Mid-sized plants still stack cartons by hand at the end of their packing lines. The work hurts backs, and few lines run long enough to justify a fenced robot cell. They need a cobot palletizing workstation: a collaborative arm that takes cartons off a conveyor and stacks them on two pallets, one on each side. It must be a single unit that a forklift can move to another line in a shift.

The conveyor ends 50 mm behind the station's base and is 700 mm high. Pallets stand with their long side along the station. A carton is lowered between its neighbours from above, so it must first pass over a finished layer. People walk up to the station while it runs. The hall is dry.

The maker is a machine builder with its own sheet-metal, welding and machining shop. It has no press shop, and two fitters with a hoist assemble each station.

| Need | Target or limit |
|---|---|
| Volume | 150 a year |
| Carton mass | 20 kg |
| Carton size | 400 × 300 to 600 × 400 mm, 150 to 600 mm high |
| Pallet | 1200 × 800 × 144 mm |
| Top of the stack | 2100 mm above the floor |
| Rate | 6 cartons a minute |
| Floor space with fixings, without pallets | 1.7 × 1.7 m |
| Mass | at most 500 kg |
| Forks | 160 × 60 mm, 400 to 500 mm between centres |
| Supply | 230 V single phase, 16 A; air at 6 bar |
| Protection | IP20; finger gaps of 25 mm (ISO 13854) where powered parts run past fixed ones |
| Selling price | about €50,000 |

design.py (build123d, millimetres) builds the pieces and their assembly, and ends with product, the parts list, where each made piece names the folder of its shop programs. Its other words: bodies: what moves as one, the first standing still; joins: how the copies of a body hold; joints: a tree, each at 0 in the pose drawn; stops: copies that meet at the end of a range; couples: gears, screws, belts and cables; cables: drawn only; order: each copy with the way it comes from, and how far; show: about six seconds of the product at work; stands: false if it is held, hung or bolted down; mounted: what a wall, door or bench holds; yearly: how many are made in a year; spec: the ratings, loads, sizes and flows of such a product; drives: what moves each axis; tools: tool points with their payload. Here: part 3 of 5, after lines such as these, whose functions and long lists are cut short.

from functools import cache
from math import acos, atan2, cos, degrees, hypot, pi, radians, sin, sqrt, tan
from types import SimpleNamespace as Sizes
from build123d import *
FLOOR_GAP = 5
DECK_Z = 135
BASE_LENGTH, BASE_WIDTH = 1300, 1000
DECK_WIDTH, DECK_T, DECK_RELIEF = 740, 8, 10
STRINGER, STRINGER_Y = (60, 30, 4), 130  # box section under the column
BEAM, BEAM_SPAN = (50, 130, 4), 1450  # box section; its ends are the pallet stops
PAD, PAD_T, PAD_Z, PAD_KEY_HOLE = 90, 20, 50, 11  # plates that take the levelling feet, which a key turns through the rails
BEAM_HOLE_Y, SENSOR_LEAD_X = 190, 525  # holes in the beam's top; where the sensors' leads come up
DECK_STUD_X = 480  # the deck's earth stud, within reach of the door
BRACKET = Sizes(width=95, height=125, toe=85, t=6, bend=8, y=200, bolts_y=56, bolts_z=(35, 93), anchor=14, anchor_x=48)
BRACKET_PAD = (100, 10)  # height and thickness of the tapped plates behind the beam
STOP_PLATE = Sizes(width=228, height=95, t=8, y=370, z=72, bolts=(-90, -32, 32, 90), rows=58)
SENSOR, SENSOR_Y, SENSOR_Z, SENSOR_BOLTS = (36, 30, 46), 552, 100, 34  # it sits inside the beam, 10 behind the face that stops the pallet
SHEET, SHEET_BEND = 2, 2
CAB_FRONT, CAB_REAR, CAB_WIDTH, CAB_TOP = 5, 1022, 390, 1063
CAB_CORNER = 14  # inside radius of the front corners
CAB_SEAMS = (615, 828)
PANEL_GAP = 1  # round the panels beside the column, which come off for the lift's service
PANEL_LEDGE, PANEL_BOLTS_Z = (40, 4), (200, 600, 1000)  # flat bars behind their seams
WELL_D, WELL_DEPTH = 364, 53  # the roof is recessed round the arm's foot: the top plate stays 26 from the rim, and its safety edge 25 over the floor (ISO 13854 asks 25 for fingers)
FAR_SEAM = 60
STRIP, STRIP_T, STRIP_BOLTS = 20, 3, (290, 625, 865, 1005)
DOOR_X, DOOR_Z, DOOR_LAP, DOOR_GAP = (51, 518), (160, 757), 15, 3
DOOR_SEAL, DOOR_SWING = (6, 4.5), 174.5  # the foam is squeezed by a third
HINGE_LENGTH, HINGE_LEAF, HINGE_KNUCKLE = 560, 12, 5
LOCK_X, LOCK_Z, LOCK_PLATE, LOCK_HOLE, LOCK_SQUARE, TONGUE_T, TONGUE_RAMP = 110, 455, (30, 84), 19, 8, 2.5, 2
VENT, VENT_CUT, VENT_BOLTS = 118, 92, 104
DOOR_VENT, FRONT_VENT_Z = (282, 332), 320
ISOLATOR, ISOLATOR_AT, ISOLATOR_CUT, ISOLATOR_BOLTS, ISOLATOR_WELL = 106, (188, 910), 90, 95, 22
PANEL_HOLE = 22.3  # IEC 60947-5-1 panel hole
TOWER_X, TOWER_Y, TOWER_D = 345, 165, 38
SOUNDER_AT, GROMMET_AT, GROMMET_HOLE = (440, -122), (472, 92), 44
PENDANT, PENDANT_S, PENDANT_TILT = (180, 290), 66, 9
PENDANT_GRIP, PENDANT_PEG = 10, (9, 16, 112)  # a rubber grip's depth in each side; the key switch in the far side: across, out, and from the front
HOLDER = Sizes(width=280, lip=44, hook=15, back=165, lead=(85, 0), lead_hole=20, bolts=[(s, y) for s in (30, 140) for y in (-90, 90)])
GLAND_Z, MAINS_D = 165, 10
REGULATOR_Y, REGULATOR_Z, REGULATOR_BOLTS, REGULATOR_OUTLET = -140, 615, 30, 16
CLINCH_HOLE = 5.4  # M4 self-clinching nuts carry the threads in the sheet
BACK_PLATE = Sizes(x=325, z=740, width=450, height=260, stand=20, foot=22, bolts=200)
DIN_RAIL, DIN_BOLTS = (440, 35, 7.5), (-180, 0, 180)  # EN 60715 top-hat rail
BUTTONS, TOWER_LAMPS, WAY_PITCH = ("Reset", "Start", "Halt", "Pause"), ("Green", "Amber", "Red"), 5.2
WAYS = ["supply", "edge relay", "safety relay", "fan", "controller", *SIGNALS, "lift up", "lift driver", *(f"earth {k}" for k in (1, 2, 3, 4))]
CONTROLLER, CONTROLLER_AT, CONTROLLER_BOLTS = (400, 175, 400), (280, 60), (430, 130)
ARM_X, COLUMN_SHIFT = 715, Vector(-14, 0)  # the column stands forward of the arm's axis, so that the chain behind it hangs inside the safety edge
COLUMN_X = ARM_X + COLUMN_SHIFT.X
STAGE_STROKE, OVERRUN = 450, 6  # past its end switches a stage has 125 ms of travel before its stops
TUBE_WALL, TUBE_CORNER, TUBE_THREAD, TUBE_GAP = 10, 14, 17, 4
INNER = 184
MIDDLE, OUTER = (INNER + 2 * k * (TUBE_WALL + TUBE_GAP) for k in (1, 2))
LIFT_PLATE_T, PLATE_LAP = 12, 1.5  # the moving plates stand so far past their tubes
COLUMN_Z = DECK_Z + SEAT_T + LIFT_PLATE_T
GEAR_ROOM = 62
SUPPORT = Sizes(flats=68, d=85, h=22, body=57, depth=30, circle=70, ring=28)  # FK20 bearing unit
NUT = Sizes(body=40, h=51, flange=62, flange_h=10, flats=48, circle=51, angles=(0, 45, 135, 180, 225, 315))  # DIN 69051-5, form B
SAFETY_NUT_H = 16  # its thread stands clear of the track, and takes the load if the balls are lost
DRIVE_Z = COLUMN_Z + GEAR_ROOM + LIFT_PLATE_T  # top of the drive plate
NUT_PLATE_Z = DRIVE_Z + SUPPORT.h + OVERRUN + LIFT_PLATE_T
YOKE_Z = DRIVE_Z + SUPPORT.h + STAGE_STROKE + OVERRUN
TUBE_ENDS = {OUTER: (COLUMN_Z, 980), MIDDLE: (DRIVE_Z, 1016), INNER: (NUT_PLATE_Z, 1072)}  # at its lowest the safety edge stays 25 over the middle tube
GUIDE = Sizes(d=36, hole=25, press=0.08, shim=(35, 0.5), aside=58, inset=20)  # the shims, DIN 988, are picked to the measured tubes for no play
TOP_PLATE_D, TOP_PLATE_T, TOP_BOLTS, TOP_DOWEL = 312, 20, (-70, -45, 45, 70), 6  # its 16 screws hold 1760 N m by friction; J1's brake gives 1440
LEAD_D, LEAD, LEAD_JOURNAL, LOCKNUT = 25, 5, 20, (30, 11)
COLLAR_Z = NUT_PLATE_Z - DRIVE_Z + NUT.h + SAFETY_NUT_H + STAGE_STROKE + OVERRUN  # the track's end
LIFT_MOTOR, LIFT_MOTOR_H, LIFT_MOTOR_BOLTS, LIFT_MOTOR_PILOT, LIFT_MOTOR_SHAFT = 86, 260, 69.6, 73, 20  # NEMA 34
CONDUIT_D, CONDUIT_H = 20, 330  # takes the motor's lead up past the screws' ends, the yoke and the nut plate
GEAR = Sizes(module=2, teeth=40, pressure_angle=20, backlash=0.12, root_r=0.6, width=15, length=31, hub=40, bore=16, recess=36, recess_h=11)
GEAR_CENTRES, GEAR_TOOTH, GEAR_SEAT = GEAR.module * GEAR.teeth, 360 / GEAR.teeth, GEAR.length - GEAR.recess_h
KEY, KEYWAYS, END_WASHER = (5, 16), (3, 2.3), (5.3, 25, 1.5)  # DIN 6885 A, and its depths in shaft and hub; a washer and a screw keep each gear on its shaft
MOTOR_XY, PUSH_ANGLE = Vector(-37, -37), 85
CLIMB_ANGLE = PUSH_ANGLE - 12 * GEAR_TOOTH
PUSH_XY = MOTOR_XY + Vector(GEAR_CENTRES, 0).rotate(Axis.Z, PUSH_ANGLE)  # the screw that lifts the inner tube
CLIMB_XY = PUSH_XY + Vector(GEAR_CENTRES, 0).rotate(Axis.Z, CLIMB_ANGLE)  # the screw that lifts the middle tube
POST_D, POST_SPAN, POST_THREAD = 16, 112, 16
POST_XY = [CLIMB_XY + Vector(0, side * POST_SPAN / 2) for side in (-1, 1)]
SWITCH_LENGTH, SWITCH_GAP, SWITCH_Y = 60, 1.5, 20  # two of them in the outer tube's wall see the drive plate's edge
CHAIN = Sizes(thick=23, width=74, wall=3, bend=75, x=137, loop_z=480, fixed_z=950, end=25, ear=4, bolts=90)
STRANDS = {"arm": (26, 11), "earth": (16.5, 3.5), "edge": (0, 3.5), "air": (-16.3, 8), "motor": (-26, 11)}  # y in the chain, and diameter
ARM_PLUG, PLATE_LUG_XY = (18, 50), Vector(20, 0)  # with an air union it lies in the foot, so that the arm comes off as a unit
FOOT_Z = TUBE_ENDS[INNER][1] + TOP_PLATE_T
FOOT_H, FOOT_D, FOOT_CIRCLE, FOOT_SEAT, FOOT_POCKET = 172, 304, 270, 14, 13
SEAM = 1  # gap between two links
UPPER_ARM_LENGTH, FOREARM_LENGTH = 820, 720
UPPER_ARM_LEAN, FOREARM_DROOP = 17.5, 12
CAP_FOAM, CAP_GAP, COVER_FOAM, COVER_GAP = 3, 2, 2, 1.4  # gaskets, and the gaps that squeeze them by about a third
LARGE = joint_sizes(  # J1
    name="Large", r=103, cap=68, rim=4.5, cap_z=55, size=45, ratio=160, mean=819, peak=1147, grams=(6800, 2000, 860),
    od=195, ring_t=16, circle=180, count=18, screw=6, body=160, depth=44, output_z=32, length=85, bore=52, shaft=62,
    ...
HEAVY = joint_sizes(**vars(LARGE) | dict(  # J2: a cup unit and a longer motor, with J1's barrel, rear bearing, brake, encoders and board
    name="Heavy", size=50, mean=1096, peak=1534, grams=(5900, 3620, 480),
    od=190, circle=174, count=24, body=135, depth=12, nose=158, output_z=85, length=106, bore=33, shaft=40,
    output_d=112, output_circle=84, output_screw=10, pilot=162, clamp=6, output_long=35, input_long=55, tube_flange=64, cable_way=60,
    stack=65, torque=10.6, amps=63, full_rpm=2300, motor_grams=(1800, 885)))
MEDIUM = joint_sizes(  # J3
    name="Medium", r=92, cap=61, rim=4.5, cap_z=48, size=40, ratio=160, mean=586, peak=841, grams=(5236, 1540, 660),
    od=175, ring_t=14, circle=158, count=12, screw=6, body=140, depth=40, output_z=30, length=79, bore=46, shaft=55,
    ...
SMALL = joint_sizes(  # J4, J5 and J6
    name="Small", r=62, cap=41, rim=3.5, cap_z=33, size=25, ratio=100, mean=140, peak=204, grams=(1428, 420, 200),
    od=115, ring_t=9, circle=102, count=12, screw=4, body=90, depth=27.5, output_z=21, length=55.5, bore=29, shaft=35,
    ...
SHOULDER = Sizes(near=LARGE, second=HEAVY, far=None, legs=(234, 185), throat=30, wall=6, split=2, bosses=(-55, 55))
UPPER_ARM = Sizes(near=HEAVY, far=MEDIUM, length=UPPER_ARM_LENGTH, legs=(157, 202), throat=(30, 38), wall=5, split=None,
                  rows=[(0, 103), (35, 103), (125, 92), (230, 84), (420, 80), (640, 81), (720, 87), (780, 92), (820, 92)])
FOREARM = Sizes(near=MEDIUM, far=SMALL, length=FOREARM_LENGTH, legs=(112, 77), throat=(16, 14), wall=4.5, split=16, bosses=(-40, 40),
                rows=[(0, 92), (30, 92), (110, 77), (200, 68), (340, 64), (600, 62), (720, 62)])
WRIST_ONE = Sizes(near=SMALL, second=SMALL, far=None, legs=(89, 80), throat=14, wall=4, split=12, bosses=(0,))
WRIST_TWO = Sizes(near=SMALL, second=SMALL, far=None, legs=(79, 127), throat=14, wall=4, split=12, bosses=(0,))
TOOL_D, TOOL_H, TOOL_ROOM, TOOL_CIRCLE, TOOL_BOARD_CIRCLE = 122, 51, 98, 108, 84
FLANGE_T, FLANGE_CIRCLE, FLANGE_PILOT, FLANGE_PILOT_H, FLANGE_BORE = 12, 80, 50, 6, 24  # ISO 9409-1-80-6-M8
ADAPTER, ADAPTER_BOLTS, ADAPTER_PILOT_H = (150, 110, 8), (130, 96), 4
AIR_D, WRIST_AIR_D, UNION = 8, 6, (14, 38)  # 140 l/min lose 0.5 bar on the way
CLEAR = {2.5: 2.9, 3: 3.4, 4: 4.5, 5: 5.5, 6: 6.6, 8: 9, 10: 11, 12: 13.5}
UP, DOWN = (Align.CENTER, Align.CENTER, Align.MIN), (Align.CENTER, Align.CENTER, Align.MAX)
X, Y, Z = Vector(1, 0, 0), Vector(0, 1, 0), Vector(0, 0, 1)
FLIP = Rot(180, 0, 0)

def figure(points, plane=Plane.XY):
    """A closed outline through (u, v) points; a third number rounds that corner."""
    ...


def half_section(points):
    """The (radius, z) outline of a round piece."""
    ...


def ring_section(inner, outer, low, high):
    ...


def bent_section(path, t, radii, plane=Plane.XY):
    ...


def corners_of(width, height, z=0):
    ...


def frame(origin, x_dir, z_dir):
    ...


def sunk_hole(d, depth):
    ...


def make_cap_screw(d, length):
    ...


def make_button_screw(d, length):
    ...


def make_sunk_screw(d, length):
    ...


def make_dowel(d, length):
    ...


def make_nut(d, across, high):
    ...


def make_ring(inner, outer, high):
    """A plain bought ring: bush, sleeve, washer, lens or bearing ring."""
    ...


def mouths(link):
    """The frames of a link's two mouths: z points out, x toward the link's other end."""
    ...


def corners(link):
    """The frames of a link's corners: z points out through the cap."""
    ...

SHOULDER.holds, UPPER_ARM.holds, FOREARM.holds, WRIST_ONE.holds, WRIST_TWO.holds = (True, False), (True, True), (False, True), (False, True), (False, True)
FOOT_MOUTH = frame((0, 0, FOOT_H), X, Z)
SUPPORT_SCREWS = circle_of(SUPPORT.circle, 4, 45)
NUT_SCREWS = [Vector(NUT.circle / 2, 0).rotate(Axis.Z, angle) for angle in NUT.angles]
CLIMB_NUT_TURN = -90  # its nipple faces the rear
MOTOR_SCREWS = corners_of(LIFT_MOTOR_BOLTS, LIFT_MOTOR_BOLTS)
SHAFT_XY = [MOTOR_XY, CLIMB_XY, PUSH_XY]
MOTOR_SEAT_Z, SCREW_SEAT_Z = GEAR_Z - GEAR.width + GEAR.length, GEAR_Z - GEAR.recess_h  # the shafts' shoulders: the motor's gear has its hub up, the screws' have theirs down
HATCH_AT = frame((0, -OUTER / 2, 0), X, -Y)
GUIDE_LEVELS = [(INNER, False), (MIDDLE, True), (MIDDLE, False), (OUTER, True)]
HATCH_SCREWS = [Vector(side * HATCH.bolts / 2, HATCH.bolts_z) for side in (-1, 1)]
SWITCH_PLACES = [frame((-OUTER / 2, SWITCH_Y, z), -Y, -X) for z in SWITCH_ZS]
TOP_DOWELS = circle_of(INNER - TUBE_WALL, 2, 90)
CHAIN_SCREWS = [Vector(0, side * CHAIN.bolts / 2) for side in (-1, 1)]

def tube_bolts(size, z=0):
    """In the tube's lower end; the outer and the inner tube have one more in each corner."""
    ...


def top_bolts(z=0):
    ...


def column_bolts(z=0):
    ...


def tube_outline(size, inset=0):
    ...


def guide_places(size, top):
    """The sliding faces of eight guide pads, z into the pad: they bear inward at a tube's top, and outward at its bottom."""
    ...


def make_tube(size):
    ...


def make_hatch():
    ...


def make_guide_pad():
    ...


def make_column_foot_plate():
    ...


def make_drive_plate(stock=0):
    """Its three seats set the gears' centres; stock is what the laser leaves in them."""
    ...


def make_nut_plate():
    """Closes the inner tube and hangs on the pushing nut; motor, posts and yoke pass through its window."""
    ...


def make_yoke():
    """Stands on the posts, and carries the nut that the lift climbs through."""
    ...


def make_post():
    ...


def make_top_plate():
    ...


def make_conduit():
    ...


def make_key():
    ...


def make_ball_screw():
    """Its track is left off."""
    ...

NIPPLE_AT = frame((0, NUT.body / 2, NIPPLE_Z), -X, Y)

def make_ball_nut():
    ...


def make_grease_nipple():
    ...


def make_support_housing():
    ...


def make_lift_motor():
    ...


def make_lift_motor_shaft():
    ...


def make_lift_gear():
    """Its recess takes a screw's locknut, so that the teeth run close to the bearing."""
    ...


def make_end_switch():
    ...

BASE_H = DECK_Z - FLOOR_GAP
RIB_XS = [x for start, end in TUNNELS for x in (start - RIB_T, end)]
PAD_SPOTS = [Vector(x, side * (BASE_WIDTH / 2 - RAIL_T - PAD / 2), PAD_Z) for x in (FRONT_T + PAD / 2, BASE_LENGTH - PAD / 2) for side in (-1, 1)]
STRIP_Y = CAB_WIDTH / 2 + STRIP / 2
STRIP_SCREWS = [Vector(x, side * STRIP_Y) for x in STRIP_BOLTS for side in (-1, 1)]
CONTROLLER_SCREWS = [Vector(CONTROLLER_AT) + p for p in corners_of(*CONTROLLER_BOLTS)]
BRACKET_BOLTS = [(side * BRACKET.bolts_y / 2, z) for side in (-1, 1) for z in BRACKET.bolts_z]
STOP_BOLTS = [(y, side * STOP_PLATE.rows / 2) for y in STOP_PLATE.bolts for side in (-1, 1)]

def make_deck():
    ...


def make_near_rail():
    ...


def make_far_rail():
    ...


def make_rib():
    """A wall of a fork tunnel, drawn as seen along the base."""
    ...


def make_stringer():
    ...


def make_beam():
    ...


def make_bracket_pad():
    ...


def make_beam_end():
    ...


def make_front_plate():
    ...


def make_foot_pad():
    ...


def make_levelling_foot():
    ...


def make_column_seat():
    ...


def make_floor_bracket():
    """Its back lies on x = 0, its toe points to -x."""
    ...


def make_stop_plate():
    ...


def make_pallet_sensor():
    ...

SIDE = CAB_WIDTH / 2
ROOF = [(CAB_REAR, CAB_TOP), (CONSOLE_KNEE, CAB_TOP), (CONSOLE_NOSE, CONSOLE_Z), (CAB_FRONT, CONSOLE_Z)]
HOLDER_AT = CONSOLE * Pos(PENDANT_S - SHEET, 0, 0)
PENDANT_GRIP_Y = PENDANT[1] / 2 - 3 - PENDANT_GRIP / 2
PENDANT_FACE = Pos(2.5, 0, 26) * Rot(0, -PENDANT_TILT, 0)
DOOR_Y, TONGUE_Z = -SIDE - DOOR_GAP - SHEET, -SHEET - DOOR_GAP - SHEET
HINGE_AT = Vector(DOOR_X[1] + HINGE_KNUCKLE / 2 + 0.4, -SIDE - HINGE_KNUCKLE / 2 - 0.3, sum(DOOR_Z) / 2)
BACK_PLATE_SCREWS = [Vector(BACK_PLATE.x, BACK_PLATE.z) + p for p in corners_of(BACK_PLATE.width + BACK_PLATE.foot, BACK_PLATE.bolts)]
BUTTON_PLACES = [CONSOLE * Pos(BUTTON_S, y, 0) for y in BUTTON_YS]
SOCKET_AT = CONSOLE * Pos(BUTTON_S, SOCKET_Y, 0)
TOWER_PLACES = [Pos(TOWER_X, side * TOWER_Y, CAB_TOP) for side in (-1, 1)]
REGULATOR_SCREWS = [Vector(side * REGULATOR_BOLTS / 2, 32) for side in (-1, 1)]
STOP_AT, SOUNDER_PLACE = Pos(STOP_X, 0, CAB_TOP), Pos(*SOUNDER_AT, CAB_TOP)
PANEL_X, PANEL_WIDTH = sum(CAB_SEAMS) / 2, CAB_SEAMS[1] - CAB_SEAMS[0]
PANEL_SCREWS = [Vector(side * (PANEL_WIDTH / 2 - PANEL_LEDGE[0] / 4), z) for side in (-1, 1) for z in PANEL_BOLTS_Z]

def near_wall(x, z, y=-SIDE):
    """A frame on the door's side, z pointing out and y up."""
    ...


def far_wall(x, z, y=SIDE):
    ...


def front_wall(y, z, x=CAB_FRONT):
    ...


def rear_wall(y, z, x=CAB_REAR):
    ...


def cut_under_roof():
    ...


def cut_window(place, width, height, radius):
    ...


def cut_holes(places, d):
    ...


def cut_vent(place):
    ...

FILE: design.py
def make_front_shell():
    isolator = near_wall(*ISOLATOR_AT)
    with BuildPart() as shell:
        extrude(bent_section([(FAR_SEAM, SIDE), (CAB_FRONT, SIDE), (CAB_FRONT, -SIDE), (CAB_SEAMS[0], -SIDE)], SHEET, [CAB_CORNER] * 2), CAB_TOP)
        cut_under_roof()
        cut_window(near_wall(sum(DOOR_X) / 2, sum(DOOR_Z) / 2), DOOR_X[1] - DOOR_X[0] - 2 * DOOR_LAP, DOOR_Z[1] - DOOR_Z[0] - 2 * DOOR_LAP, 8)
        cut_window(isolator, ISOLATOR_CUT, ISOLATOR_CUT, 12)
        cut_holes([isolator * Pos(p) for p in corners_of(ISOLATOR_BOLTS, ISOLATOR_BOLTS)], CLINCH_HOLE)
        cut_vent(front_wall(0, FRONT_VENT_Z))
        cut_holes([front_wall(0, GLAND_Z)], 20.4)
    return shell.part


def make_far_panel():
    with BuildPart() as panel:
        extrude(figure([(FAR_SEAM, SIDE - SHEET), (CAB_SEAMS[0], SIDE - SHEET), (CAB_SEAMS[0], SIDE), (FAR_SEAM, SIDE)]), CAB_TOP)
        cut_under_roof()
        cut_holes([far_wall(p.X, p.Y) for p in BACK_PLATE_SCREWS], CLEAR[4])
    return panel.part


def make_column_panel():
    w, low, high = PANEL_WIDTH / 2 - PANEL_GAP, DECK_Z + STRIP_T + PANEL_GAP, CAB_TOP - SHEET - PANEL_GAP
    with BuildPart() as panel:
        extrude(figure([(-w, low), (w, low), (w, high), (-w, high)]), -SHEET)
        with Locations(*PANEL_SCREWS):  # their heads lie flush and are painted over
            sunk_hole(3, SHEET)
    return panel.part


def make_panel_ledge():
    """Half of it is welded behind a shell, and the half at +x carries the panel. Its middle is the origin.."""
    with BuildPart() as ledge:
        Box(PANEL_LEDGE[0], 2 * (PANEL_BOLTS_Z[1] - DECK_Z - 10), PANEL_LEDGE[1])
        with Locations(*((PANEL_LEDGE[0] / 4, z - PANEL_BOLTS_Z[1]) for z in PANEL_BOLTS_Z)):
            Hole(3 / 2)
    return ledge.part


def make_rear_shell():
    with BuildPart() as shell:
        extrude(bent_section([(CAB_SEAMS[1], -SIDE), (CAB_REAR, -SIDE), (CAB_REAR, SIDE), (CAB_SEAMS[1], SIDE)], SHEET, [SHEET_BEND] * 2, Plane.XY.offset(DECK_Z)), CAB_TOP - SHEET - DECK_Z)
        cut_holes([rear_wall(REGULATOR_Y, REGULATOR_Z) * Pos(p) for p in REGULATOR_SCREWS], CLINCH_HOLE)
        cut_holes([rear_wall(REGULATOR_Y, REGULATOR_Z)], REGULATOR_OUTLET + 1)
        cut_holes([rear_wall(p.Y, CHAIN.fixed_z + CHAIN.end / 2) for p in CHAIN_SCREWS], CLEAR[4])
    return shell.part


def make_roof():
    front, rear = CAB_CORNER + SHEET, SHEET_BEND + SHEET
    with BuildPart() as roof:
        extrude(bent_section(ROOF, SHEET, [SHEET_BEND] * 2, Plane.XZ), SIDE, both=True)
        extrude(figure([(CAB_FRONT, -SIDE, front), (CAB_REAR, -SIDE, rear), (CAB_REAR, SIDE, rear), (CAB_FRONT, SIDE, front)]), CAB_TOP + 1, mode=Mode.INTERSECT)
        cut_holes([Pos(ARM_X, 0, CAB_TOP)], WELL_D)
        cut_holes([*BUTTON_PLACES, SOCKET_AT, *TOWER_PLACES, STOP_AT, SOUNDER_PLACE], PANEL_HOLE)
        cut_holes([Pos(*GROMMET_AT, CAB_TOP)], GROMMET_HOLE)
        cut_holes([HOLDER_AT * Pos(*p) for p in HOLDER.bolts], CLINCH_HOLE)
        cut_holes([HOLDER_AT * Pos(*HOLDER.lead)], HOLDER.lead_hole)
    return roof.part


def make_well_wall():
    with BuildPart() as wall:
        revolve(ring_section(WELL_D, WELL_D + 2 * SHEET, 0, WELL_DEPTH - SHEET))
    return wall.part


def make_well_floor():
    """The middle tube and the chain pass through its windows; the tongue between them keeps fingers out."""
    with BuildPart() as floor:
        with BuildSketch():
            Circle(WELL_D / 2 + SHEET)
            with Locations(COLUMN_SHIFT):
                add(tube_outline(MIDDLE, -TUBE_GAP), mode=Mode.SUBTRACT)
            with Locations(COLUMN_SHIFT + X * CHAIN.x):
                RectangleRounded(CHAIN.thick + 2 * TUBE_GAP, CHAIN.width + 2 * TUBE_GAP, 4, mode=Mode.SUBTRACT)
        extrude(amount=-SHEET)
    return floor.part


def make_foot_strip():
    with BuildPart() as strip:
        with BuildSketch():
            add(figure([(CAB_FRONT + 25, -STRIP / 2, 3), (CAB_REAR - 4, -STRIP / 2, 3), (CAB_REAR - 4, STRIP / 2, 3), (CAB_FRONT + 25, STRIP / 2, 3)]))
            with Locations(*((x, 0) for x in STRIP_BOLTS)):
                Circle(CLEAR[5] / 2, mode=Mode.SUBTRACT)
        extrude(amount=STRIP_T)
    return strip.part


def make_door():
    with BuildPart() as door:
        extrude(figure([(x, z, 3) for x, z in ((DOOR_X[0], DOOR_Z[0]), (DOOR_X[1], DOOR_Z[0]), (DOOR_X[1], DOOR_Z[1]), (DOOR_X[0], DOOR_Z[1]))]), -SHEET)
        cut_vent(Pos(*DOOR_VENT))
        cut_holes([Pos(LOCK_X, LOCK_Z)], LOCK_HOLE + 0.3)
    return door.part


def make_door_seal():
    """Along the three free edges."""
    left, right, low, high = DOOR_X[0] + 4, DOOR_X[1] - HINGE_LEAF - 3, DOOR_Z[0] + 4, DOOR_Z[1] - 4
    with BuildPart() as seal:
        extrude(bent_section([(right, high), (left, high), (left, low), (right, low)], DOOR_SEAL[0], [3, 3], Plane.XY.offset(-SHEET)), -DOOR_SEAL[1])
    return seal.part


def make_clinch_nut():
    with BuildPart() as nut:
        revolve(half_section([(2, -0.9), (CLINCH_HOLE / 2, -0.9), (CLINCH_HOLE / 2, 0), (3.95, 0), (3.95, 2), (2, 2)]))
    return nut.part


def make_earth_stud():
    with BuildPart() as stud:
        revolve(half_section([(0, 0), (5, 0), (5, 1), (2.5, 1), (2.5, 12), (0, 12)]))
    return stud.part


def make_earth_lug():
    with BuildPart() as lug:
        with BuildSketch():
            Circle(9.5 / 2)
            Rectangle(9, 4, align=(Align.MIN, Align.CENTER))
            Circle(5.3 / 2, mode=Mode.SUBTRACT)
        extrude(amount=0.8)
        with Locations(frame((7.3, 0, 2), Y, X)):
            Cylinder(4.9 / 2, 10.5, align=UP)
    return lug.part


def make_hinge_leaf(moving):
    """A leaf of the door's continuous hinge, about its pin; the two take turns along the knuckle."""
    r, wall, joint = HINGE_KNUCKLE / 2, -SIDE - HINGE_AT.Y, HINGE_LENGTH / 7
    low = wall - DOOR_GAP if moving else wall - 1.2
    with BuildPart() as leaf:
        with Locations((-r - 0.4, low, 0)):
            Box(HINGE_LEAF, 1.2, HINGE_LENGTH, align=(Align.MAX, Align.MIN, Align.CENTER))
        with Locations(*((0, 0, k * joint) for k in range(-3, 4) if k % 2 != moving)):
            Cylinder(r, joint - 0.4)
            with Locations((-0.9, low, 0)):
                Box(3, 1.2, joint - 0.4, align=(Align.MAX, Align.MIN, Align.CENTER))
        Cylinder(1.1 if moving else 1, HINGE_LENGTH - 0.4, mode=Mode.SUBTRACT if moving else Mode.ADD)
    return leaf.part


def make_lock_body():
    with BuildPart() as body:
        with BuildSketch():
            RectangleRounded(*LOCK_PLATE, 4)
        extrude(amount=3)
        Cylinder(LOCK_HOLE / 2, SHEET + DOOR_GAP + SHEET - 0.2, align=DOWN)
        Hole(13.1 / 2)
        with Locations((0, -27, 3), (0, 27, 3)):
            Box(18, 18, 1.2, align=DOWN, mode=Mode.SUBTRACT)
    return body.part


def make_lock_barrel():
    with BuildPart() as barrel:
        revolve(half_section([(0, TONGUE_Z), (6.5, TONGUE_Z), (6.5, 3.1), (8.5, 3.1), (8.5, 5), (0, 5)]))
        with Locations((0, 0, TONGUE_Z)):
            Box(LOCK_SQUARE, LOCK_SQUARE, TONGUE_T - 0.2, align=DOWN)
        with Locations(Pos(0, 0, TONGUE_Z - TONGUE_T) * FLIP):
            Hole(6 / 2, 11)
        with Locations((0, 0, 5)):
            Box(1.6, 9, 3, align=DOWN, mode=Mode.SUBTRACT)
    return barrel.part


def make_lock_tongue():
    with BuildPart() as tongue:
        with BuildSketch(Plane.XY.offset(TONGUE_Z - TONGUE_T)):
            SlotCenterPoint((-23, 0), (0, 0), 20)
        extrude(amount=TONGUE_T - TONGUE_RAMP)
        extrude(tongue.faces().sort_by(Axis.Z)[-1], TONGUE_RAMP, taper=60)  # draws the door in as it turns
        Box(LOCK_SQUARE + 0.1, LOCK_SQUARE + 0.1, 30, mode=Mode.SUBTRACT)
    return tongue.part


def make_vent(proud, behind):
    """A louvred filter grille; behind is the depth of its filter or fan inside the cabinet."""
    with BuildPart() as vent:
        with BuildSketch():
            RectangleRounded(VENT, VENT, 5)
        extrude(amount=proud)
        with BuildSketch():
            RectangleRounded(VENT_CUT - 1, VENT_CUT - 1, 6)
        extrude(amount=-behind)
        with Locations((0, 0, -behind)):
            Cylinder(VENT_CUT / 2 - 4, behind + 2, align=UP, mode=Mode.SUBTRACT)
        with Locations((0, 0, 1)):
            with GridLocations(0, 9, 1, 10):
                Box(VENT_CUT - 4, 3, proud, align=UP, mode=Mode.SUBTRACT)
        with Locations(*corners_of(VENT_BOLTS, VENT_BOLTS, proud)):
            CounterBoreHole(CLEAR[4] / 2, 8.5 / 2, proud - 3)
    return vent.part


def make_isolator():
    """The switch sits at the bottom of a well, so that its handle hardly stands out."""
    with BuildPart() as isolator:
        with BuildSketch():
            RectangleRounded(ISOLATOR, ISOLATOR, 5)
        extrude(amount=4)
        for side, radius, depth, mode in ((ISOLATOR_CUT - 1, 12, ISOLATOR_WELL + 2, Mode.ADD), (ISOLATOR_CUT - 5, 10, ISOLATOR_WELL, Mode.SUBTRACT)):
            with BuildSketch(Plane.XY.offset(-depth)):
                RectangleRounded(side, side, radius)
            extrude(amount=depth + 4, mode=mode)
        with Locations((0, 0, -ISOLATOR_WELL)):
            Cylinder(60 / 2, 70 - ISOLATOR_WELL, align=DOWN)
        with Locations(*corners_of(ISOLATOR_BOLTS, ISOLATOR_BOLTS)):
            Hole(CLEAR[4] / 2)
    return isolator.part


def make_isolator_handle():
    with BuildPart() as handle:
        with BuildSketch():
            RectangleRounded(72, 72, 6)
        extrude(amount=8)
        revolve(half_section([(0, 8), (27, 8), (25, 18), (0, 18)]))
        with BuildSketch(Plane.XY.offset(18)):
            SlotOverall(52, 14)
        extrude(amount=14)
    return handle.part


def make_panel_device(head, high, behind):
    """What sits in a 22 mm panel hole: a round head, an M22 thread, and the works behind it."""
    with BuildPart() as device:
        revolve(half_section([(0, -behind), (10, -behind), (10, -12), (11, -12), (11, 0), (head / 2, 0), (head / 2, high - 1), (head / 2 - 1, high), (0, high)]))
    return device.part


def make_knob(d, low, high, neck=0):
    """A button, lens or cap; with a neck it is a mushroom."""
    stem = [(neck / 2, low), (neck / 2, high - 14), (d / 2, high - 11)] if neck else [(d / 2, low)]
    with BuildPart() as knob:
        revolve(half_section([(0, low), *stem, (d / 2, high, min(3, (high - low) / 2)), (0, high)]))
    return knob.part


def make_grommet(hole, wall=SHEET):
    r = hole / 2
    with BuildPart() as grommet:
        revolve(half_section([(4, -wall), (r - 3, -wall), (r - 3, -wall - 2), (r + 1.5, -wall - 2), (r + 1.5, -wall), (r, -wall), (r, 0), (r + 6, 0), (r + 5, 2), (4, 2)]))
    return grommet.part


def make_gland(d, cables):
    """cables are the places and diameters of the holes in its insert."""
    r = d / 2
    with BuildPart() as gland:
        with BuildSketch():
            RegularPolygon(r + 2, 6, major_radius=False)
        extrude(amount=4)
        revolve(half_section([(0, -10), (r, -10), (r, 4), (r + 1, 4), (r + 1, 14), (r - 2, 18), (0, 18)]))
        for x, y, cable, *rest in cables:
            with Locations((x, y)):
                Hole(cable / 2 + 0.05)
    return gland.part


def make_pendant_holder():
    with BuildPart() as holder:
        hook = (HOLDER.hook, HOLDER.lip + HOLDER.hook * tan(radians(PENDANT_TILT)))  # it reaches over the pendant's front edge
        extrude(bent_section([hook, (0, HOLDER.lip), (0, 0), (HOLDER.back, 0)], SHEET, [SHEET_BEND] * 2, Plane.XZ), HOLDER.width / 2, both=True)
        cut_holes([Pos(*p, SHEET) for p in HOLDER.bolts], CLEAR[4])
        cut_holes([Pos(*HOLDER.lead, SHEET)], HOLDER.lead_hole + 16)
    return holder.part


def under_bezel(x):
    return x, 26 + (x - 2.5) * tan(radians(PENDANT_TILT))


def pendant_grip_outline():
    return figure([under_bezel(30), (150, 20, 10), (168, 24, 6), under_bezel(166)], Plane.XZ)


def make_pendant_back():
    half = PENDANT[1] / 2 - 3
    with BuildPart() as back:
        extrude(figure([(0, 0, 16), (160, 0, 10), (182, 16, 8), under_bezel(174), under_bezel(2.5), (0, 26)], Plane.XZ), half, both=True)
        Box(400, 210, 6, mode=Mode.SUBTRACT)
        for side in (-1, 1):
            extrude(Pos(0, side * half) * pendant_grip_outline(), PENDANT_GRIP, both=True, mode=Mode.SUBTRACT)
    return back.part


def make_pendant_grip(side):
    with BuildPart() as grip:
        extrude(pendant_grip_outline(), PENDANT_GRIP / 2, both=True)
        with BuildSketch(Plane.XZ):  # its rib
            with Locations((115, 33)):
                SlotOverall(80, 5, rotation=PENDANT_TILT / 3)
        extrude(amount=side * -(PENDANT_GRIP / 2 + 2))
    return grip.part


def make_pendant_bezel():
    with BuildPart() as bezel:
        with BuildSketch():
            RectangleRounded(*PENDANT, 16, align=(Align.MIN, Align.CENTER))
        extrude(amount=12)
        fillet(bezel.faces().sort_by(Axis.Z)[-1].edges(), 3)
    return bezel.part


def make_pendant_screen():
    with BuildPart() as screen:
        with BuildSketch(Plane.XY.offset(12)):
            with Locations((PENDANT[0] / 2, 0)):
                RectangleRounded(PENDANT[0] - 7, PENDANT[1] - 12, 12)
        extrude(amount=1)
    return screen.part


def make_regulator():
    with BuildPart() as regulator:
        with Locations((0, 12, 0)):
            Box(REGULATOR_BOLTS + 14, 56, 2, align=UP)
        Box(40, 36, 46, align=UP)
        revolve(frame((0, 0, 28), X, Y) * half_section([(0, -80), (10, -80), (16, -68), (16, 0), (10, 0), (10, 44), (0, 44)]), Axis((0, 0, 28), Y))
        with Locations(*(p + 2 * Z for p in REGULATOR_SCREWS)):
            Hole(CLEAR[4] / 2, 2)
        for port, d in ((FLIP, REGULATOR_OUTLET), (frame((20, 0, 28), Y, X), 12)):  # a push-in outlet through the wall, and the nipple for the works' hose
            with Locations(port):
                Cylinder(d / 2, 22, align=UP)
                Cylinder(AIR_D / 2, 22, align=UP, mode=Mode.SUBTRACT)
    return regulator.part


def make_back_plate():
    b = BACK_PLATE
    half = [(b.width / 2 + b.foot, 0), (b.width / 2, 0), (b.width / 2, -b.stand)]
    with BuildPart() as plate:
        extrude(bent_section(half + [(-x, y) for x, y in half[::-1]], SHEET, [SHEET_BEND] * 4), b.height / 2, both=True)
        cut_holes([far_wall(p.X - b.x, p.Y - b.z, 0) for p in BACK_PLATE_SCREWS], CLINCH_HOLE)
        cut_holes([far_wall(x, 0, -b.stand) for x in DIN_BOLTS], CLINCH_HOLE)
    return plate.part


def make_din_rail():
    length, wide, high = DIN_RAIL
    half = [(wide / 2, high - 1), (13.5, high - 1), (13.5, 0)]
    with BuildPart() as rail:
        extrude(bent_section([(-y, z) for y, z in half] + half[::-1], 1, [0] * 4, Plane.YZ), length / 2, both=True)
        with Locations(*((x, 0, 1) for x in DIN_BOLTS)):
            Hole(CLEAR[4] / 2, 1)
    return rail.part


def make_din_unit(wide, high, deep):
    """A unit of switchgear, with the two hooks that snap behind the rail's lips.."""
    lip, face = DIN_RAIL[1] / 2, DIN_RAIL[2]
    half = [(lip + 0.1, face), (lip + 0.1, face - 1.05), (lip - 0.6, face - 1.05), (lip + 0.6, face - 4), (lip + 2, face - 4), (lip + 2, face + 10), (lip + 3.5, face + 10), (lip + 3.5, face),
            (high / 2, face), (high / 2, face + 0.7 * deep), (0.27 * high, face + 0.7 * deep), (0.27 * high, face + deep)]
    with BuildPart() as unit:
        extrude(figure(half + [(-y, z) for y, z in half[::-1]], Plane.YZ), wide / 2, both=True)
    return unit.part


def make_controller():
    with BuildPart() as controller:
        Box(*CONTROLLER, align=UP)
        fillet(controller.edges().filter_by(Axis.Y).group_by(Axis.Z)[-1], 15)
        Box(CONTROLLER_BOLTS[0] + 20, CONTROLLER_BOLTS[1] + 30, 3, align=UP)
        with Locations(*corners_of(*CONTROLLER_BOLTS, 3)):
            Hole(CLEAR[6] / 2, 3)
        with Locations((-90, -CONTROLLER[1] / 2, 150)):
            with Locations(*((0, 0, 14 * k) for k in range(-4, 5))):
                Box(130, 6, 6, mode=Mode.SUBTRACT)
    return controller.part


# ================================================================ where the links and the joint modules stand
def point(place, *at):
    return (place * Pos(*at)).position if at else place.position


def link_frame(origin, x_dir, y_dir):
    return frame(origin, x_dir, x_dir.cross(y_dir))


def module(name, j, holder, mouth, driven, socket):
    """A joint module: its case lies in that mouth of the holder, and its output is screwed to the socket of the other link."""
    case = mouth * Pos(0, 0, j.flange_t)
    return Sizes(name=name, j=j, holder=holder, driven=driven, case=case, out=socket * FLIP * Pos(0, 0, j.flange_t - SEAM), axis=Plane(case).z_dir)


UP_ARM, OUT_ARM = Z.rotate(Axis.Y, UPPER_ARM_LEAN), X.rotate(Axis.Y, FOREARM_DROOP)
J2_POINT = Vector(ARM_X, 0, FOOT_Z + FOOT_H + SEAM + SHOULDER.legs[0])
UPPER_ARM_ROOT = J2_POINT + Y * (SHOULDER.legs[1] + SEAM + UPPER_ARM.legs[0])
FOREARM_ROOT = UPPER_ARM_ROOT + UP_ARM * UPPER_ARM_LENGTH - Y * (UPPER_ARM.legs[1] + SEAM + FOREARM.legs[0])
J5_POINT = FOREARM_ROOT + OUT_ARM * FOREARM_LENGTH + Y * (FOREARM.legs[1] + SEAM + WRIST_ONE.legs[0])
J6_POINT = J5_POINT + X * (WRIST_ONE.legs[1] + SEAM + WRIST_TWO.legs[0])
COLUMN = Pos(COLUMN_X, 0, 0)
DRIVE = COLUMN * Pos(0, 0, DRIVE_Z)
FOOT_AT, COLUMN_TOP = Pos(ARM_X, 0, FOOT_Z), COLUMN * Pos(0, 0, FOOT_Z)
SHOULDER.at, UPPER_ARM.at, FOREARM.at = link_frame(J2_POINT, -Z, Y), link_frame(UPPER_ARM_ROOT, UP_ARM, -Y), link_frame(FOREARM_ROOT, OUT_ARM, Y)
WRIST_ONE.at, WRIST_TWO.at = link_frame(J5_POINT, -Y, X), link_frame(J6_POINT, -X, -Z)
TOOL_AT = Pos(J6_POINT - Z * (WRIST_TWO.legs[1] + SEAM))
FLANGE_AT = TOOL_AT * Pos(0, 0, -TOOL_H)
ADAPTER_AT = FLANGE_AT * Pos(0, 0, -FLANGE_T)
GRIPPER_AT = ADAPTER_AT * Pos(0, 0, -ADAPTER[2])
TOOL_WEB = TOOL_AT * FLIP * Pos(0, 0, SMALL.heads)


def mouth_of(link, k):
    return link.at * mouths(link)[k]


def corner_of(link, k=0):
    return link.at * corners(link)[k]


def at(m, x, y, z):
    return point(m.case, x, y, z)


def centre_z(m, link, leg):
    """Where a link's middle lies on the axis of a module that it holds."""
    return -link.legs[leg] - m.j.flange_t


def beyond_z(m, link, leg):
    """The same for the link that is screwed to the module's output."""
    return link.legs[leg] + SEAM - m.j.flange_t


def on_the_way(start, end, distance):
    return Plane(start + (end - start).normalized() * distance, z_dir=end - start).location


def in_slot(strand, distance):
    """So far along a strand from where it leaves the chain, on its slant through the top plate."""
    return point(CHAIN_TOP, 0, STRANDS[strand][0], -2) - X.rotate(Axis.Y, 30) * distance


def behind(place, spots, sheets=1):
    """Where the nuts stand for screws that go in from that face."""
    return [place * Pos(Vector(p) - Z * sheets * SHEET) * FLIP for p in spots]


MODULES = J1, J2, J3, J4, J5, J6 = [
    module("J1", LARGE, "shoulder", mouth_of(SHOULDER, 0), "inner stage", FOOT_AT * FOOT_MOUTH),
    module("J2", HEAVY, "upper arm", mouth_of(UPPER_ARM, 0), "shoulder", mouth_of(SHOULDER, 1)),
    module("J3", MEDIUM, "upper arm", mouth_of(UPPER_ARM, 1), "forearm", mouth_of(FOREARM, 0)),
    module("J4", SMALL, "forearm", mouth_of(FOREARM, 1), "wrist one", mouth_of(WRIST_ONE, 0)),
    module("J5", SMALL, "wrist one", mouth_of(WRIST_ONE, 1), "wrist two", mouth_of(WRIST_TWO, 0)),
    module("J6", SMALL, "wrist two", mouth_of(WRIST_TWO, 1), "tool", TOOL_AT)]
COVERED = [("Shoulder cover", SHOULDER, "shoulder"), ("Elbow cover", FOREARM, "forearm"), ("Wrist cover", WRIST_ONE, "wrist one"), ("Wrist cover", WRIST_TWO, "wrist two")]
CAP_PLACES = {"Large": [corner_of(SHOULDER), corner_of(UPPER_ARM)], "Medium": [corner_of(UPPER_ARM, 1), corner_of(FOREARM)],
              "Small": [corner_of(FOREARM, 1), corner_of(WRIST_ONE), corner_of(WRIST_TWO)]}
DIN_AT = near_wall(BACK_PLATE.x, BACK_PLATE.z, SIDE - SHEET - BACK_PLATE.stand - SHEET)
DIN_UNITS = {"Breaker": (-197, (36, 85, 70)), "Contactor": (-152, (45, 80, 85)), "Safety relay": (-113, (23, 100, 110)), "Edge relay": (-85, (23, 100, 110)),
             "Supply": (-35, (63, 125, 113)), "Terminal row": (77, (len(WAYS) * WAY_PITCH, 90, 50)), "Lift driver": (187, (55, 150, 100))}
PANEL_PLACES = [*BUTTON_PLACES, SOCKET_AT, *TOWER_PLACES, STOP_AT, SOUNDER_PLACE]
BRACKET_PLACES = [*(Pos(0, side * BRACKET.y, 0) for side in (-1, 1)), *(Pos(BASE_LENGTH + BEAM[0] + BRACKET_PAD[1], side * BRACKET.y, 0) * Rot(0, 0, 180) for side in (-1, 1))]
STOP_PLATE_PLACES = [front_wall(side * STOP_PLATE.y, STOP_PLATE.z, 0) for side in (-1, 1)]
SENSOR_PLACES = [front_wall(side * SENSOR_Y, SENSOR_Z, BASE_LENGTH + BEAM[0] - BEAM[2]) for side in (-1, 1)]
COLUMN_PANELS, WELL_AT = [near_wall(PANEL_X, 0), far_wall(PANEL_X, 0)], Pos(ARM_X, 0, CAB_TOP - WELL_DEPTH)
LEDGE_PLACES = [panel * Pos(0, PANEL_BOLTS_Z[1], -SHEET - PANEL_LEDGE[1] / 2) * Rot(0, 0, turn) * Pos(-PANEL_WIDTH / 2, 0) for panel in COLUMN_PANELS for turn in (0, 180)]
VENT_PLACES = [front_wall(0, FRONT_VENT_Z), near_wall(*DOOR_VENT, DOOR_Y)]
LOCK_AT, PENDANT_AT = near_wall(LOCK_X, LOCK_Z, DOOR_Y), HOLDER_AT * Pos(SHEET, 0, SHEET)
TOWER_STEM, TOWER_LENS = 62, 27
SHAFT_TURNS = (PUSH_ANGLE + GEAR_TOOTH / 2, CLIMB_ANGLE + 180 + GEAR_TOOTH / 2, PUSH_ANGLE + 180)  # a tooth of the pushing screw's gear stands in a gap of each of the others
SHAFT_PLACES = [DRIVE * Pos(xy) * Rot(0, 0, turn) for xy, turn in zip(SHAFT_XY, SHAFT_TURNS)]
SEAT_PLACES = [place * Pos(0, 0, z) for place, z in zip(SHAFT_PLACES, (MOTOR_SEAT_Z, SCREW_SEAT_Z, SCREW_SEAT_Z))]
GEAR_PLACES = [SEAT_PLACES[0] * Pos(0, 0, -GEAR.length) * FLIP, *(seat * Pos(0, 0, GEAR.recess_h) for seat in SEAT_PLACES[1:])]
WASHER_PLACES = [seat * Pos(0, 0, -GEAR_SEAT) * FLIP for seat in SEAT_PLACES]
REGULATOR_AT, YOKE_AT = rear_wall(REGULATOR_Y, REGULATOR_Z), COLUMN * Pos(0, 0, YOKE_Z + LIFT_PLATE_T)
CLIMBING_NUT_AT, PUSHING_NUT_AT = YOKE_AT * Pos(CLIMB_XY) * Rot(0, 0, CLIMB_NUT_TURN), COLUMN * Pos(PUSH_XY + Z * NUT_PLATE_Z)
MOTOR_TOP, PLATE_LUG_AT = DRIVE * Pos(MOTOR_XY + Z * LIFT_MOTOR_H), COLUMN_TOP * Pos(PLATE_LUG_XY)
CHAIN_TOP, CHAIN_WALL = COLUMN_TOP * Pos(CHAIN.x, 0, -TOP_PLATE_T), front_wall(0, CHAIN.fixed_z + CHAIN.end / 2, CAB_REAR - SHEET)

SWITCH_BACKS = [COLUMN * place * Pos(0, 0, SWITCH_LENGTH - TUBE_WALL - TUBE_GAP + PLATE_LAP + SWITCH_GAP) for place in SWITCH_PLACES]
CLINCH_PLACES = {
    "Front shell": behind(VENT_PLACES[0], corners_of(VENT_BOLTS, VENT_BOLTS)) + behind(near_wall(*ISOLATOR_AT), corners_of(ISOLATOR_BOLTS, ISOLATOR_BOLTS)),
    "Rear shell": behind(REGULATOR_AT, REGULATOR_SCREWS), "Roof": behind(HOLDER_AT, HOLDER.bolts), "Door": behind(VENT_PLACES[1], corners_of(VENT_BOLTS, VENT_BOLTS)),
    "Back plate": [nut for p in BACK_PLATE_SCREWS for nut in behind(far_wall(p.X, p.Y), [(0, 0)], 2)] + behind(DIN_AT, [(x, 0) for x in DIN_BOLTS])}
EARTHED = {"Deck-1": frame((DECK_STUD_X, -60, DECK_Z), -Y, Z), "Door-1": frame((470, DOOR_Y + SHEET, 700), -Z, Y), "Far panel-1": frame((585, SIDE - SHEET, 700), -Z, -Y)}  # x points along the wire
AIR_IN_UPPER_ARM = at(J2, HEAVY.lane, 0, HEAVY.board_z - 34), at(J3, MEDIUM.lane, 0, centre_z(J3, UPPER_ARM, 1) - 12)
AIR_IN_FOREARM = at(J3, MEDIUM.lane, 0, beyond_z(J3, FOREARM, 0) + 12), at(J4, 120, 0, -120)
UNION_PLACES = [on_the_way(*AIR_IN_UPPER_ARM, 100), on_the_way(*AIR_IN_FOREARM, 80)]  # within reach of a cap: a joint comes off with its own length of tube
AIR_IN_FOOT = in_slot("air", 62), at(J1, LARGE.lane, 0, 90)
FOOT_UNION_AT, ARM_PLUG_AT = on_the_way(*AIR_IN_FOOT, 52), on_the_way(in_slot("arm", 0), in_slot("arm", 1), 95)


def tube_at(size):
    return COLUMN * Pos(0, 0, TUBE_ENDS[size][0])


def guide_seats():
    return [tube_at(size) * place for size, top in GUIDE_LEVELS for place in guide_places(size, top)]


def gasket_places(j):
    return [place * Pos(0, 0, j.cap_z - CAP_FOAM) for place in CAP_PLACES[j.name]]


def parting_of(link):
    return corner_of(link) * Pos(0, 0, link.split + COVER_GAP - COVER_FOAM)


def spread(piece, place, spots, flipped=False):
    """Copies of a piece at spots in that frame; flipped ones point the other way."""
    return [place * Pos(p) * (FLIP if flipped else Location()) * piece for p in spots]


def in_modules(j, piece, spots=((0, 0, 0),), side="case", flipped=False):
    """Copies of a piece in every module of one size, on its case or on its output."""
    return [copy for m in MODULES if m.j is j for copy in spread(piece, getattr(m, side), spots, flipped)]


def in_large_rears(piece, spots=((0, 0, 0),), side="case", flipped=False):
    """Copies of a piece that J1 and J2 both have behind their motors."""
    return [copy for m in (J1, J2) for copy in spread(piece, getattr(m, side) * Pos(0, 0, m.j.floor_z - LARGE.floor_z), spots, flipped)]


def in_every_module(piece, spots):
    return [copy for m in MODULES for copy in spread(piece, m.case, spots(m.j), True)]


def at_each(piece, places):
    return [place * piece for place in places]


if __name__ == "__main__":
    assembly = Compound(children=[
        Pos(0, 0, DECK_Z) * make_deck(),  # Deck-1
        Location() * make_near_rail(),  # Near rail-1
        Location() * make_far_rail(),  # Far rail-1
        *at_each(make_rib(), [frame((x, 0, 0), Y, X) for x in RIB_XS]),  # Tunnel rib
        *at_each(make_stringer(), [Pos(0, side * STRINGER_Y, DECK_Z - DECK_T - STRINGER[1] / 2) for side in (-1, 1)]),  # Stringer
        frame((0, 0, 0), Y, X) * make_front_plate(),  # Front plate-1
        Pos(BASE_LENGTH + BEAM[0] / 2, 0, FLOOR_GAP + BASE_H / 2) * make_beam(),  # Rear beam-1
        *at_each(make_beam_end(), [frame((BASE_LENGTH + BEAM[0] / 2, side * BEAM_SPAN / 2, FLOOR_GAP + BASE_H / 2), X, side * Y) for side in (-1, 1)]),  # Beam end
        *spread(make_foot_pad(), Location(), PAD_SPOTS),  # Foot pad
        *spread(make_levelling_foot(), Pos(0, 0, -PAD_Z), PAD_SPOTS),  # Levelling foot
        *at_each(make_bracket_pad(), [rear_wall(side * BRACKET.y, 0, BASE_LENGTH + BEAM[0]) for side in (-1, 1)]),  # Bracket pad
        *spread(make_grommet(16, DECK_T + STRINGER[2]), Pos(SENSOR_LEAD_X, 0, DECK_Z), [side * STRINGER_Y * Y for side in (-1, 1)]),  # Deck grommet
        COLUMN * Pos(0, 0, DECK_Z) * make_column_seat(),  # Column seat-1
        *at_each(make_floor_bracket(), BRACKET_PLACES),  # Floor bracket
        *at_each(make_button_screw(8, 14), [place * front_wall(y, z, -BRACKET.t) for place in BRACKET_PLACES for y, z in BRACKET_BOLTS]),  # Bracket screw
        *at_each(make_stop_plate(), STOP_PLATE_PLACES),  # Stop plate
        *at_each(make_button_screw(8, 16), [place * Pos(*p, STOP_PLATE.t) for place in STOP_PLATE_PLACES for p in STOP_BOLTS]),  # Stop plate screw
        *at_each(make_pallet_sensor(), SENSOR_PLACES),  # Pallet sensor
        *at_each(make_cap_screw(4, 35), [place * Pos(0, k * SENSOR_BOLTS / 2, SENSOR[0] - 5) for place in SENSOR_PLACES for k in (-1, 1)]),  # Sensor screw

        Location() * make_front_shell(),  # Front shell-1
        Location() * make_far_panel(),  # Far panel-1
        *at_each(make_column_panel(), COLUMN_PANELS),  # Column panel
        *at_each(make_panel_ledge(), LEDGE_PLACES),  # Panel ledge
        *at_each(make_sunk_screw(3, 8), [panel * Pos(p) for panel in COLUMN_PANELS for p in PANEL_SCREWS]),  # Panel screw
        Location() * make_rear_shell(),  # Rear shell-1
        Location() * make_roof(),  # Roof-1
        WELL_AT * make_well_wall(),  # Well wall-1
        WELL_AT * make_well_floor(),  # Well floor-1
        *at_each(make_foot_strip(), [Pos(0, side * STRIP_Y, DECK_Z) for side in (-1, 1)]),  # Foot strip
        *spread(make_button_screw(5, 10), Pos(0, 0, DECK_Z + STRIP_T), STRIP_SCREWS),  # Cabinet screw
        near_wall(0, 0, DOOR_Y) * make_door(),  # Door-1
        near_wall(0, 0, DOOR_Y) * make_door_seal(),  # Door seal-1
        *at_each(make_clinch_nut(), sum(CLINCH_PLACES.values(), [])),  # Clinch nut
        *at_each(make_earth_stud(), EARTHED.values()),  # Earth stud
        *at_each(make_earth_lug(), [place * Pos(0, 0, 1) for place in (*EARTHED.values(), PLATE_LUG_AT)]),  # Earth lug
        *at_each(make_nut(5, 8, 4.7), [place * Pos(0, 0, 1.8) for place in EARTHED.values()]),  # Earth nut
        Pos(HINGE_AT) * make_hinge_leaf(False),  # Hinge fixed leaf-1
        Pos(HINGE_AT) * make_hinge_leaf(True),  # Hinge door leaf-1
        LOCK_AT * make_lock_body(),  # Lock body-1
        LOCK_AT * make_lock_barrel(),  # Lock barrel-1
        LOCK_AT * make_lock_tongue(),  # Lock tongue-1
        LOCK_AT * Pos(0, 0, TONGUE_Z - TONGUE_T) * FLIP * make_cap_screw(6, 10),  # Tongue screw-1
        LOCK_AT * Pos(0, 0, -SHEET - 3) * make_nut(LOCK_HOLE, 23, 3),  # Lock nut-1
        VENT_PLACES[0] * make_vent(7, 40),  # Filter fan-1
        VENT_PLACES[1] * make_vent(18, 6),  # Outlet filter-1
        *at_each(make_button_screw(4, 8), [place * Pos(p) for place in VENT_PLACES for p in corners_of(VENT_BOLTS, VENT_BOLTS, 3)]),  # Vent screw
        near_wall(*ISOLATOR_AT) * make_isolator(),  # Isolator-1
        near_wall(*ISOLATOR_AT) * Pos(0, 0, -ISOLATOR_WELL) * make_isolator_handle(),  # Isolator handle-1
        *spread(make_button_screw(4, 8), near_wall(*ISOLATOR_AT), corners_of(ISOLATOR_BOLTS, ISOLATOR_BOLTS, 4)),  # Isolator screw
        *at_each(make_panel_device(29, 14, 45), BUTTON_PLACES),  # Push button
        BUTTON_PLACES[0] * make_knob(22, 14, 20),  # Reset cap-1
        BUTTON_PLACES[1] * make_knob(22, 14, 20),  # Start cap-1
        BUTTON_PLACES[2] * make_knob(22, 14, 20),  # Halt cap-1
        BUTTON_PLACES[3] * make_knob(22, 14, 20),  # Pause cap-1
        SOCKET_AT * make_panel_device(28, 5, 30),  # Service socket-1
        *at_each(make_panel_device(TOWER_D, TOWER_STEM, 20), TOWER_PLACES),  # Tower stem
        *at_each(make_ring(0, TOWER_D, TOWER_LENS), [place * Pos(0, 0, TOWER_STEM) for place in TOWER_PLACES]),  # Green lamp
        *at_each(make_ring(0, TOWER_D, TOWER_LENS), [place * Pos(0, 0, TOWER_STEM + TOWER_LENS) for place in TOWER_PLACES]),  # Amber lamp
        *at_each(make_ring(0, TOWER_D, TOWER_LENS), [place * Pos(0, 0, TOWER_STEM + 2 * TOWER_LENS) for place in TOWER_PLACES]),  # Red lamp
        *at_each(make_knob(TOWER_D, 0, 14), [place * Pos(0, 0, TOWER_STEM + 3 * TOWER_LENS) for place in TOWER_PLACES]),  # Tower cap
        STOP_AT * make_panel_device(29, 4, 45),  # Stop switch-1
        STOP_AT * make_knob(36, 4, 34, 26),  # Stop mushroom-1
        SOUNDER_PLACE * make_panel_device(44, 44, 20),  # Sounder-1
        *at_each(make_nut(22, 27, 5), [place * Pos(0, 0, -SHEET - 5) for place in PANEL_PLACES]),  # Panel nut
        Pos(*GROMMET_AT, CAB_TOP) * make_grommet(GROMMET_HOLE),  # Grommet-1
        HOLDER_AT * Pos(*HOLDER.lead) * make_grommet(HOLDER.lead_hole),  # Pendant grommet-1
        front_wall(0, GLAND_Z) * make_gland(20, [(0, 0, MAINS_D)]),  # Mains gland-1
        front_wall(0, GLAND_Z) * Pos(0, 0, -SHEET - 5) * make_nut(20, 24, 5),  # Gland nut-1
        HOLDER_AT * make_pendant_holder(),  # Pendant holder-1
        *spread(make_button_screw(4, 6), HOLDER_AT, [(*p, SHEET) for p in HOLDER.bolts]),  # Holder screw
        PENDANT_AT * make_pendant_back(),  # Pendant back-1
        PENDANT_AT * Pos(0, -PENDANT_GRIP_Y) * make_pendant_grip(-1),  # Pendant near grip-1
        PENDANT_AT * Pos(0, PENDANT_GRIP_Y) * make_pendant_grip(1),  # Pendant far grip-1
        PENDANT_AT * PENDANT_FACE * frame((PENDANT_PEG[2], PENDANT[1] / 2, 4.5), X, Y) * make_knob(PENDANT_PEG[0], 0, PENDANT_PEG[1]),  # Pendant key switch-1
        PENDANT_AT * PENDANT_FACE * make_pendant_bezel(),  # Pendant bezel-1
        PENDANT_AT * PENDANT_FACE * make_pendant_screen(),  # Pendant screen-1
        PENDANT_AT * PENDANT_FACE * Pos(155, -116, 0) * make_knob(26, 13, 26),  # Pendant stop-1
        *spread(make_knob(13, 13, 15), PENDANT_AT * PENDANT_FACE, [(24 + 20 * k, -118, 0) for k in range(6)]),  # Pendant key
        REGULATOR_AT * make_regulator(),  # Air regulator-1
        *spread(make_button_screw(4, 6), REGULATOR_AT * Pos(0, 0, 2), REGULATOR_SCREWS),  # Regulator screw
        Pos(BACK_PLATE.x, SIDE - SHEET, BACK_PLATE.z) * make_back_plate(),  # Back plate-1
        *at_each(make_button_screw(4, 6), [far_wall(p.X, p.Y) for p in BACK_PLATE_SCREWS]),  # Back plate screw
        DIN_AT * make_din_rail(),  # DIN rail-1
        *spread(make_button_screw(4, 6), DIN_AT, [(x, 0, 1) for x in DIN_BOLTS]),  # Rail screw
        DIN_AT * Pos(DIN_UNITS["Breaker"][0], 0) * make_din_unit(*DIN_UNITS["Breaker"][1]),  # Breaker-1
        DIN_AT * Pos(DIN_UNITS["Contactor"][0], 0) * make_din_unit(*DIN_UNITS["Contactor"][1]),  # Contactor-1
        DIN_AT * Pos(DIN_UNITS["Safety relay"][0], 0) * make_din_unit(*DIN_UNITS["Safety relay"][1]),  # Safety relay-1
        DIN_AT * Pos(DIN_UNITS["Edge relay"][0], 0) * make_din_unit(*DIN_UNITS["Edge relay"][1]),  # Edge relay-1
        DIN_AT * Pos(DIN_UNITS["Supply"][0], 0) * make_din_unit(*DIN_UNITS["Supply"][1]),  # Supply-1
        DIN_AT * Pos(DIN_UNITS["Terminal row"][0], 0) * make_din_unit(*DIN_UNITS["Terminal row"][1]),  # Terminal row-1
        DIN_AT * Pos(DIN_UNITS["Lift driver"][0], 0) * make_din_unit(*DIN_UNITS["Lift driver"][1]),  # Lift driver-1
        Pos(*CONTROLLER_AT, DECK_Z) * make_controller(),  # Controller-1
        *spread(make_cap_screw(6, 10), Pos(0, 0, DECK_Z + 3), CONTROLLER_SCREWS),  # Controller screw

        COLUMN * Pos(0, 0, COLUMN_Z) * make_column_foot_plate(),  # Column foot plate-1
        *spread(make_cap_screw(8, 25), COLUMN, column_bolts(COLUMN_Z)),  # Column screw
        tube_at(OUTER) * make_tube(OUTER),  # Outer tube-1
        tube_at(MIDDLE) * make_tube(MIDDLE),  # Middle tube-1
        tube_at(INNER) * make_tube(INNER),  # Inner tube-1
        *at_each(make_guide_pad(), guide_seats()),  # Guide pad
        *at_each(make_ring(GUIDE.hole, *GUIDE.shim), [seat * Pos(0, 0, TUBE_GAP - GUIDE.shim[1]) for seat in guide_seats()]),  # Guide shim
        tube_at(OUTER) * HATCH_AT * make_hatch(),  # Hatch-1
        *spread(make_button_screw(4, 10), tube_at(OUTER) * HATCH_AT * Pos(0, 0, SHEET), HATCH_SCREWS),  # Hatch screw
        COLUMN_TOP * Pos(MOTOR_XY) * make_gland(CONDUIT_D, [(0, 0, STRANDS["motor"][1])]),  # Motor gland-1
        *spread(make_sunk_screw(6, 25), tube_at(OUTER), tube_bolts(OUTER, -LIFT_PLATE_T), True),  # Outer tube screw
        *spread(make_cap_screw(5, 25), tube_at(MIDDLE), tube_bolts(MIDDLE, -LIFT_PLATE_T), True),  # Middle tube screw
        *spread(make_cap_screw(5, 25), tube_at(INNER), tube_bolts(INNER, -LIFT_PLATE_T), True),  # Inner tube screw
        DRIVE * make_drive_plate(),  # Drive plate-1
        tube_at(INNER) * make_nut_plate(),  # Nut plate-1
        *spread(make_post(), tube_at(OUTER), POST_XY),  # Post
        *spread(make_ring(POST_D + 0.4, 22, GEAR_ROOM - OVERRUN), tube_at(OUTER), POST_XY),  # Stop sleeve
        *spread(make_sunk_screw(8, 25), tube_at(OUTER) * Pos(0, 0, -LIFT_PLATE_T), POST_XY, True),  # Post screw
        YOKE_AT * make_yoke(),  # Yoke-1
        *spread(make_cap_screw(8, 25), YOKE_AT, POST_XY),  # Yoke screw
        SHAFT_PLACES[1] * make_ball_screw(),  # Climbing screw-1
        SHAFT_PLACES[2] * make_ball_screw(),  # Pushing screw-1
        CLIMBING_NUT_AT * make_ball_nut(),  # Climbing nut-1
        PUSHING_NUT_AT * make_ball_nut(),  # Pushing nut-1
        CLIMBING_NUT_AT * Pos(0, 0, NUT.h) * make_ring(LEAD_D + 0.4, NUT.body, SAFETY_NUT_H),  # Climbing safety nut-1
        PUSHING_NUT_AT * Pos(0, 0, NUT.h) * make_ring(LEAD_D + 0.4, NUT.body, SAFETY_NUT_H),  # Pushing safety nut-1
        *at_each(make_grease_nipple(), [CLIMBING_NUT_AT * NIPPLE_AT, PUSHING_NUT_AT * NIPPLE_AT]),  # Grease nipple
        *spread(make_cap_screw(6, 20), CLIMBING_NUT_AT * Pos(0, 0, NUT.flange_h), NUT_SCREWS),  # Climbing nut screw
        *spread(make_cap_screw(6, 20), PUSHING_NUT_AT * Pos(0, 0, NUT.flange_h), NUT_SCREWS),  # Pushing nut screw
        DRIVE * Pos(PUSH_XY + Z * COLLAR_Z) * make_nut(LEAD_JOURNAL, *LOCKNUT),  # Stop collar-1
        *spread(make_support_housing(), DRIVE, SHAFT_XY[1:]),  # Screw support
        *spread(make_ring(LEAD_JOURNAL, SUPPORT.ring, SUPPORT.h - 1 + SUPPORT.depth + 0.5), DRIVE * Pos(0, 0, -SUPPORT.depth - 0.5), SHAFT_XY[1:]),  # Support inner ring
        *spread(make_nut(LEAD_JOURNAL, *LOCKNUT), DRIVE * Pos(0, 0, -SUPPORT.depth - 0.5 - LOCKNUT[1]), SHAFT_XY[1:]),  # Screw locknut
        *spread(make_cap_screw(6, 25), DRIVE * Pos(0, 0, SUPPORT.h - 10), [xy + p for xy in SHAFT_XY[1:] for p in SUPPORT_SCREWS]),  # Support screw
        DRIVE * Pos(MOTOR_XY) * make_lift_motor(),  # Lift motor-1
        SHAFT_PLACES[0] * make_lift_motor_shaft(),  # Lift motor shaft-1
        MOTOR_TOP * make_conduit(),  # Motor conduit-1
        *spread(make_cap_screw(5, 20), DRIVE * Pos(MOTOR_XY - Z * LIFT_PLATE_T), MOTOR_SCREWS, True),  # Lift motor screw
        SEAT_PLACES[0] * make_key(),  # Motor key-1
        *at_each(make_key(), SEAT_PLACES[1:]),  # Screw key
        *at_each(make_lift_gear(), GEAR_PLACES),  # Lift gear
        *at_each(make_ring(*END_WASHER), WASHER_PLACES),  # Gear washer
        *at_each(make_button_screw(5, 12), [place * Pos(0, 0, END_WASHER[2]) for place in WASHER_PLACES]),  # Gear screw
        *at_each(make_end_switch(), [back * FLIP for back in SWITCH_BACKS]),  # End switch
        *at_each(make_nut(8, 13, 4), [COLUMN * place for place in SWITCH_PLACES]),  # Switch locknut
        FOOT_AT * make_top_plate(),  # Top plate-1
        *spread(make_sunk_screw(6, 35), COLUMN_TOP, top_bolts()),  # Top plate screw
        *spread(make_dowel(TOP_DOWEL, 20), COLUMN_TOP * Pos(0, 0, -TOP_PLATE_T - 10), TOP_DOWELS),  # Top plate dowel
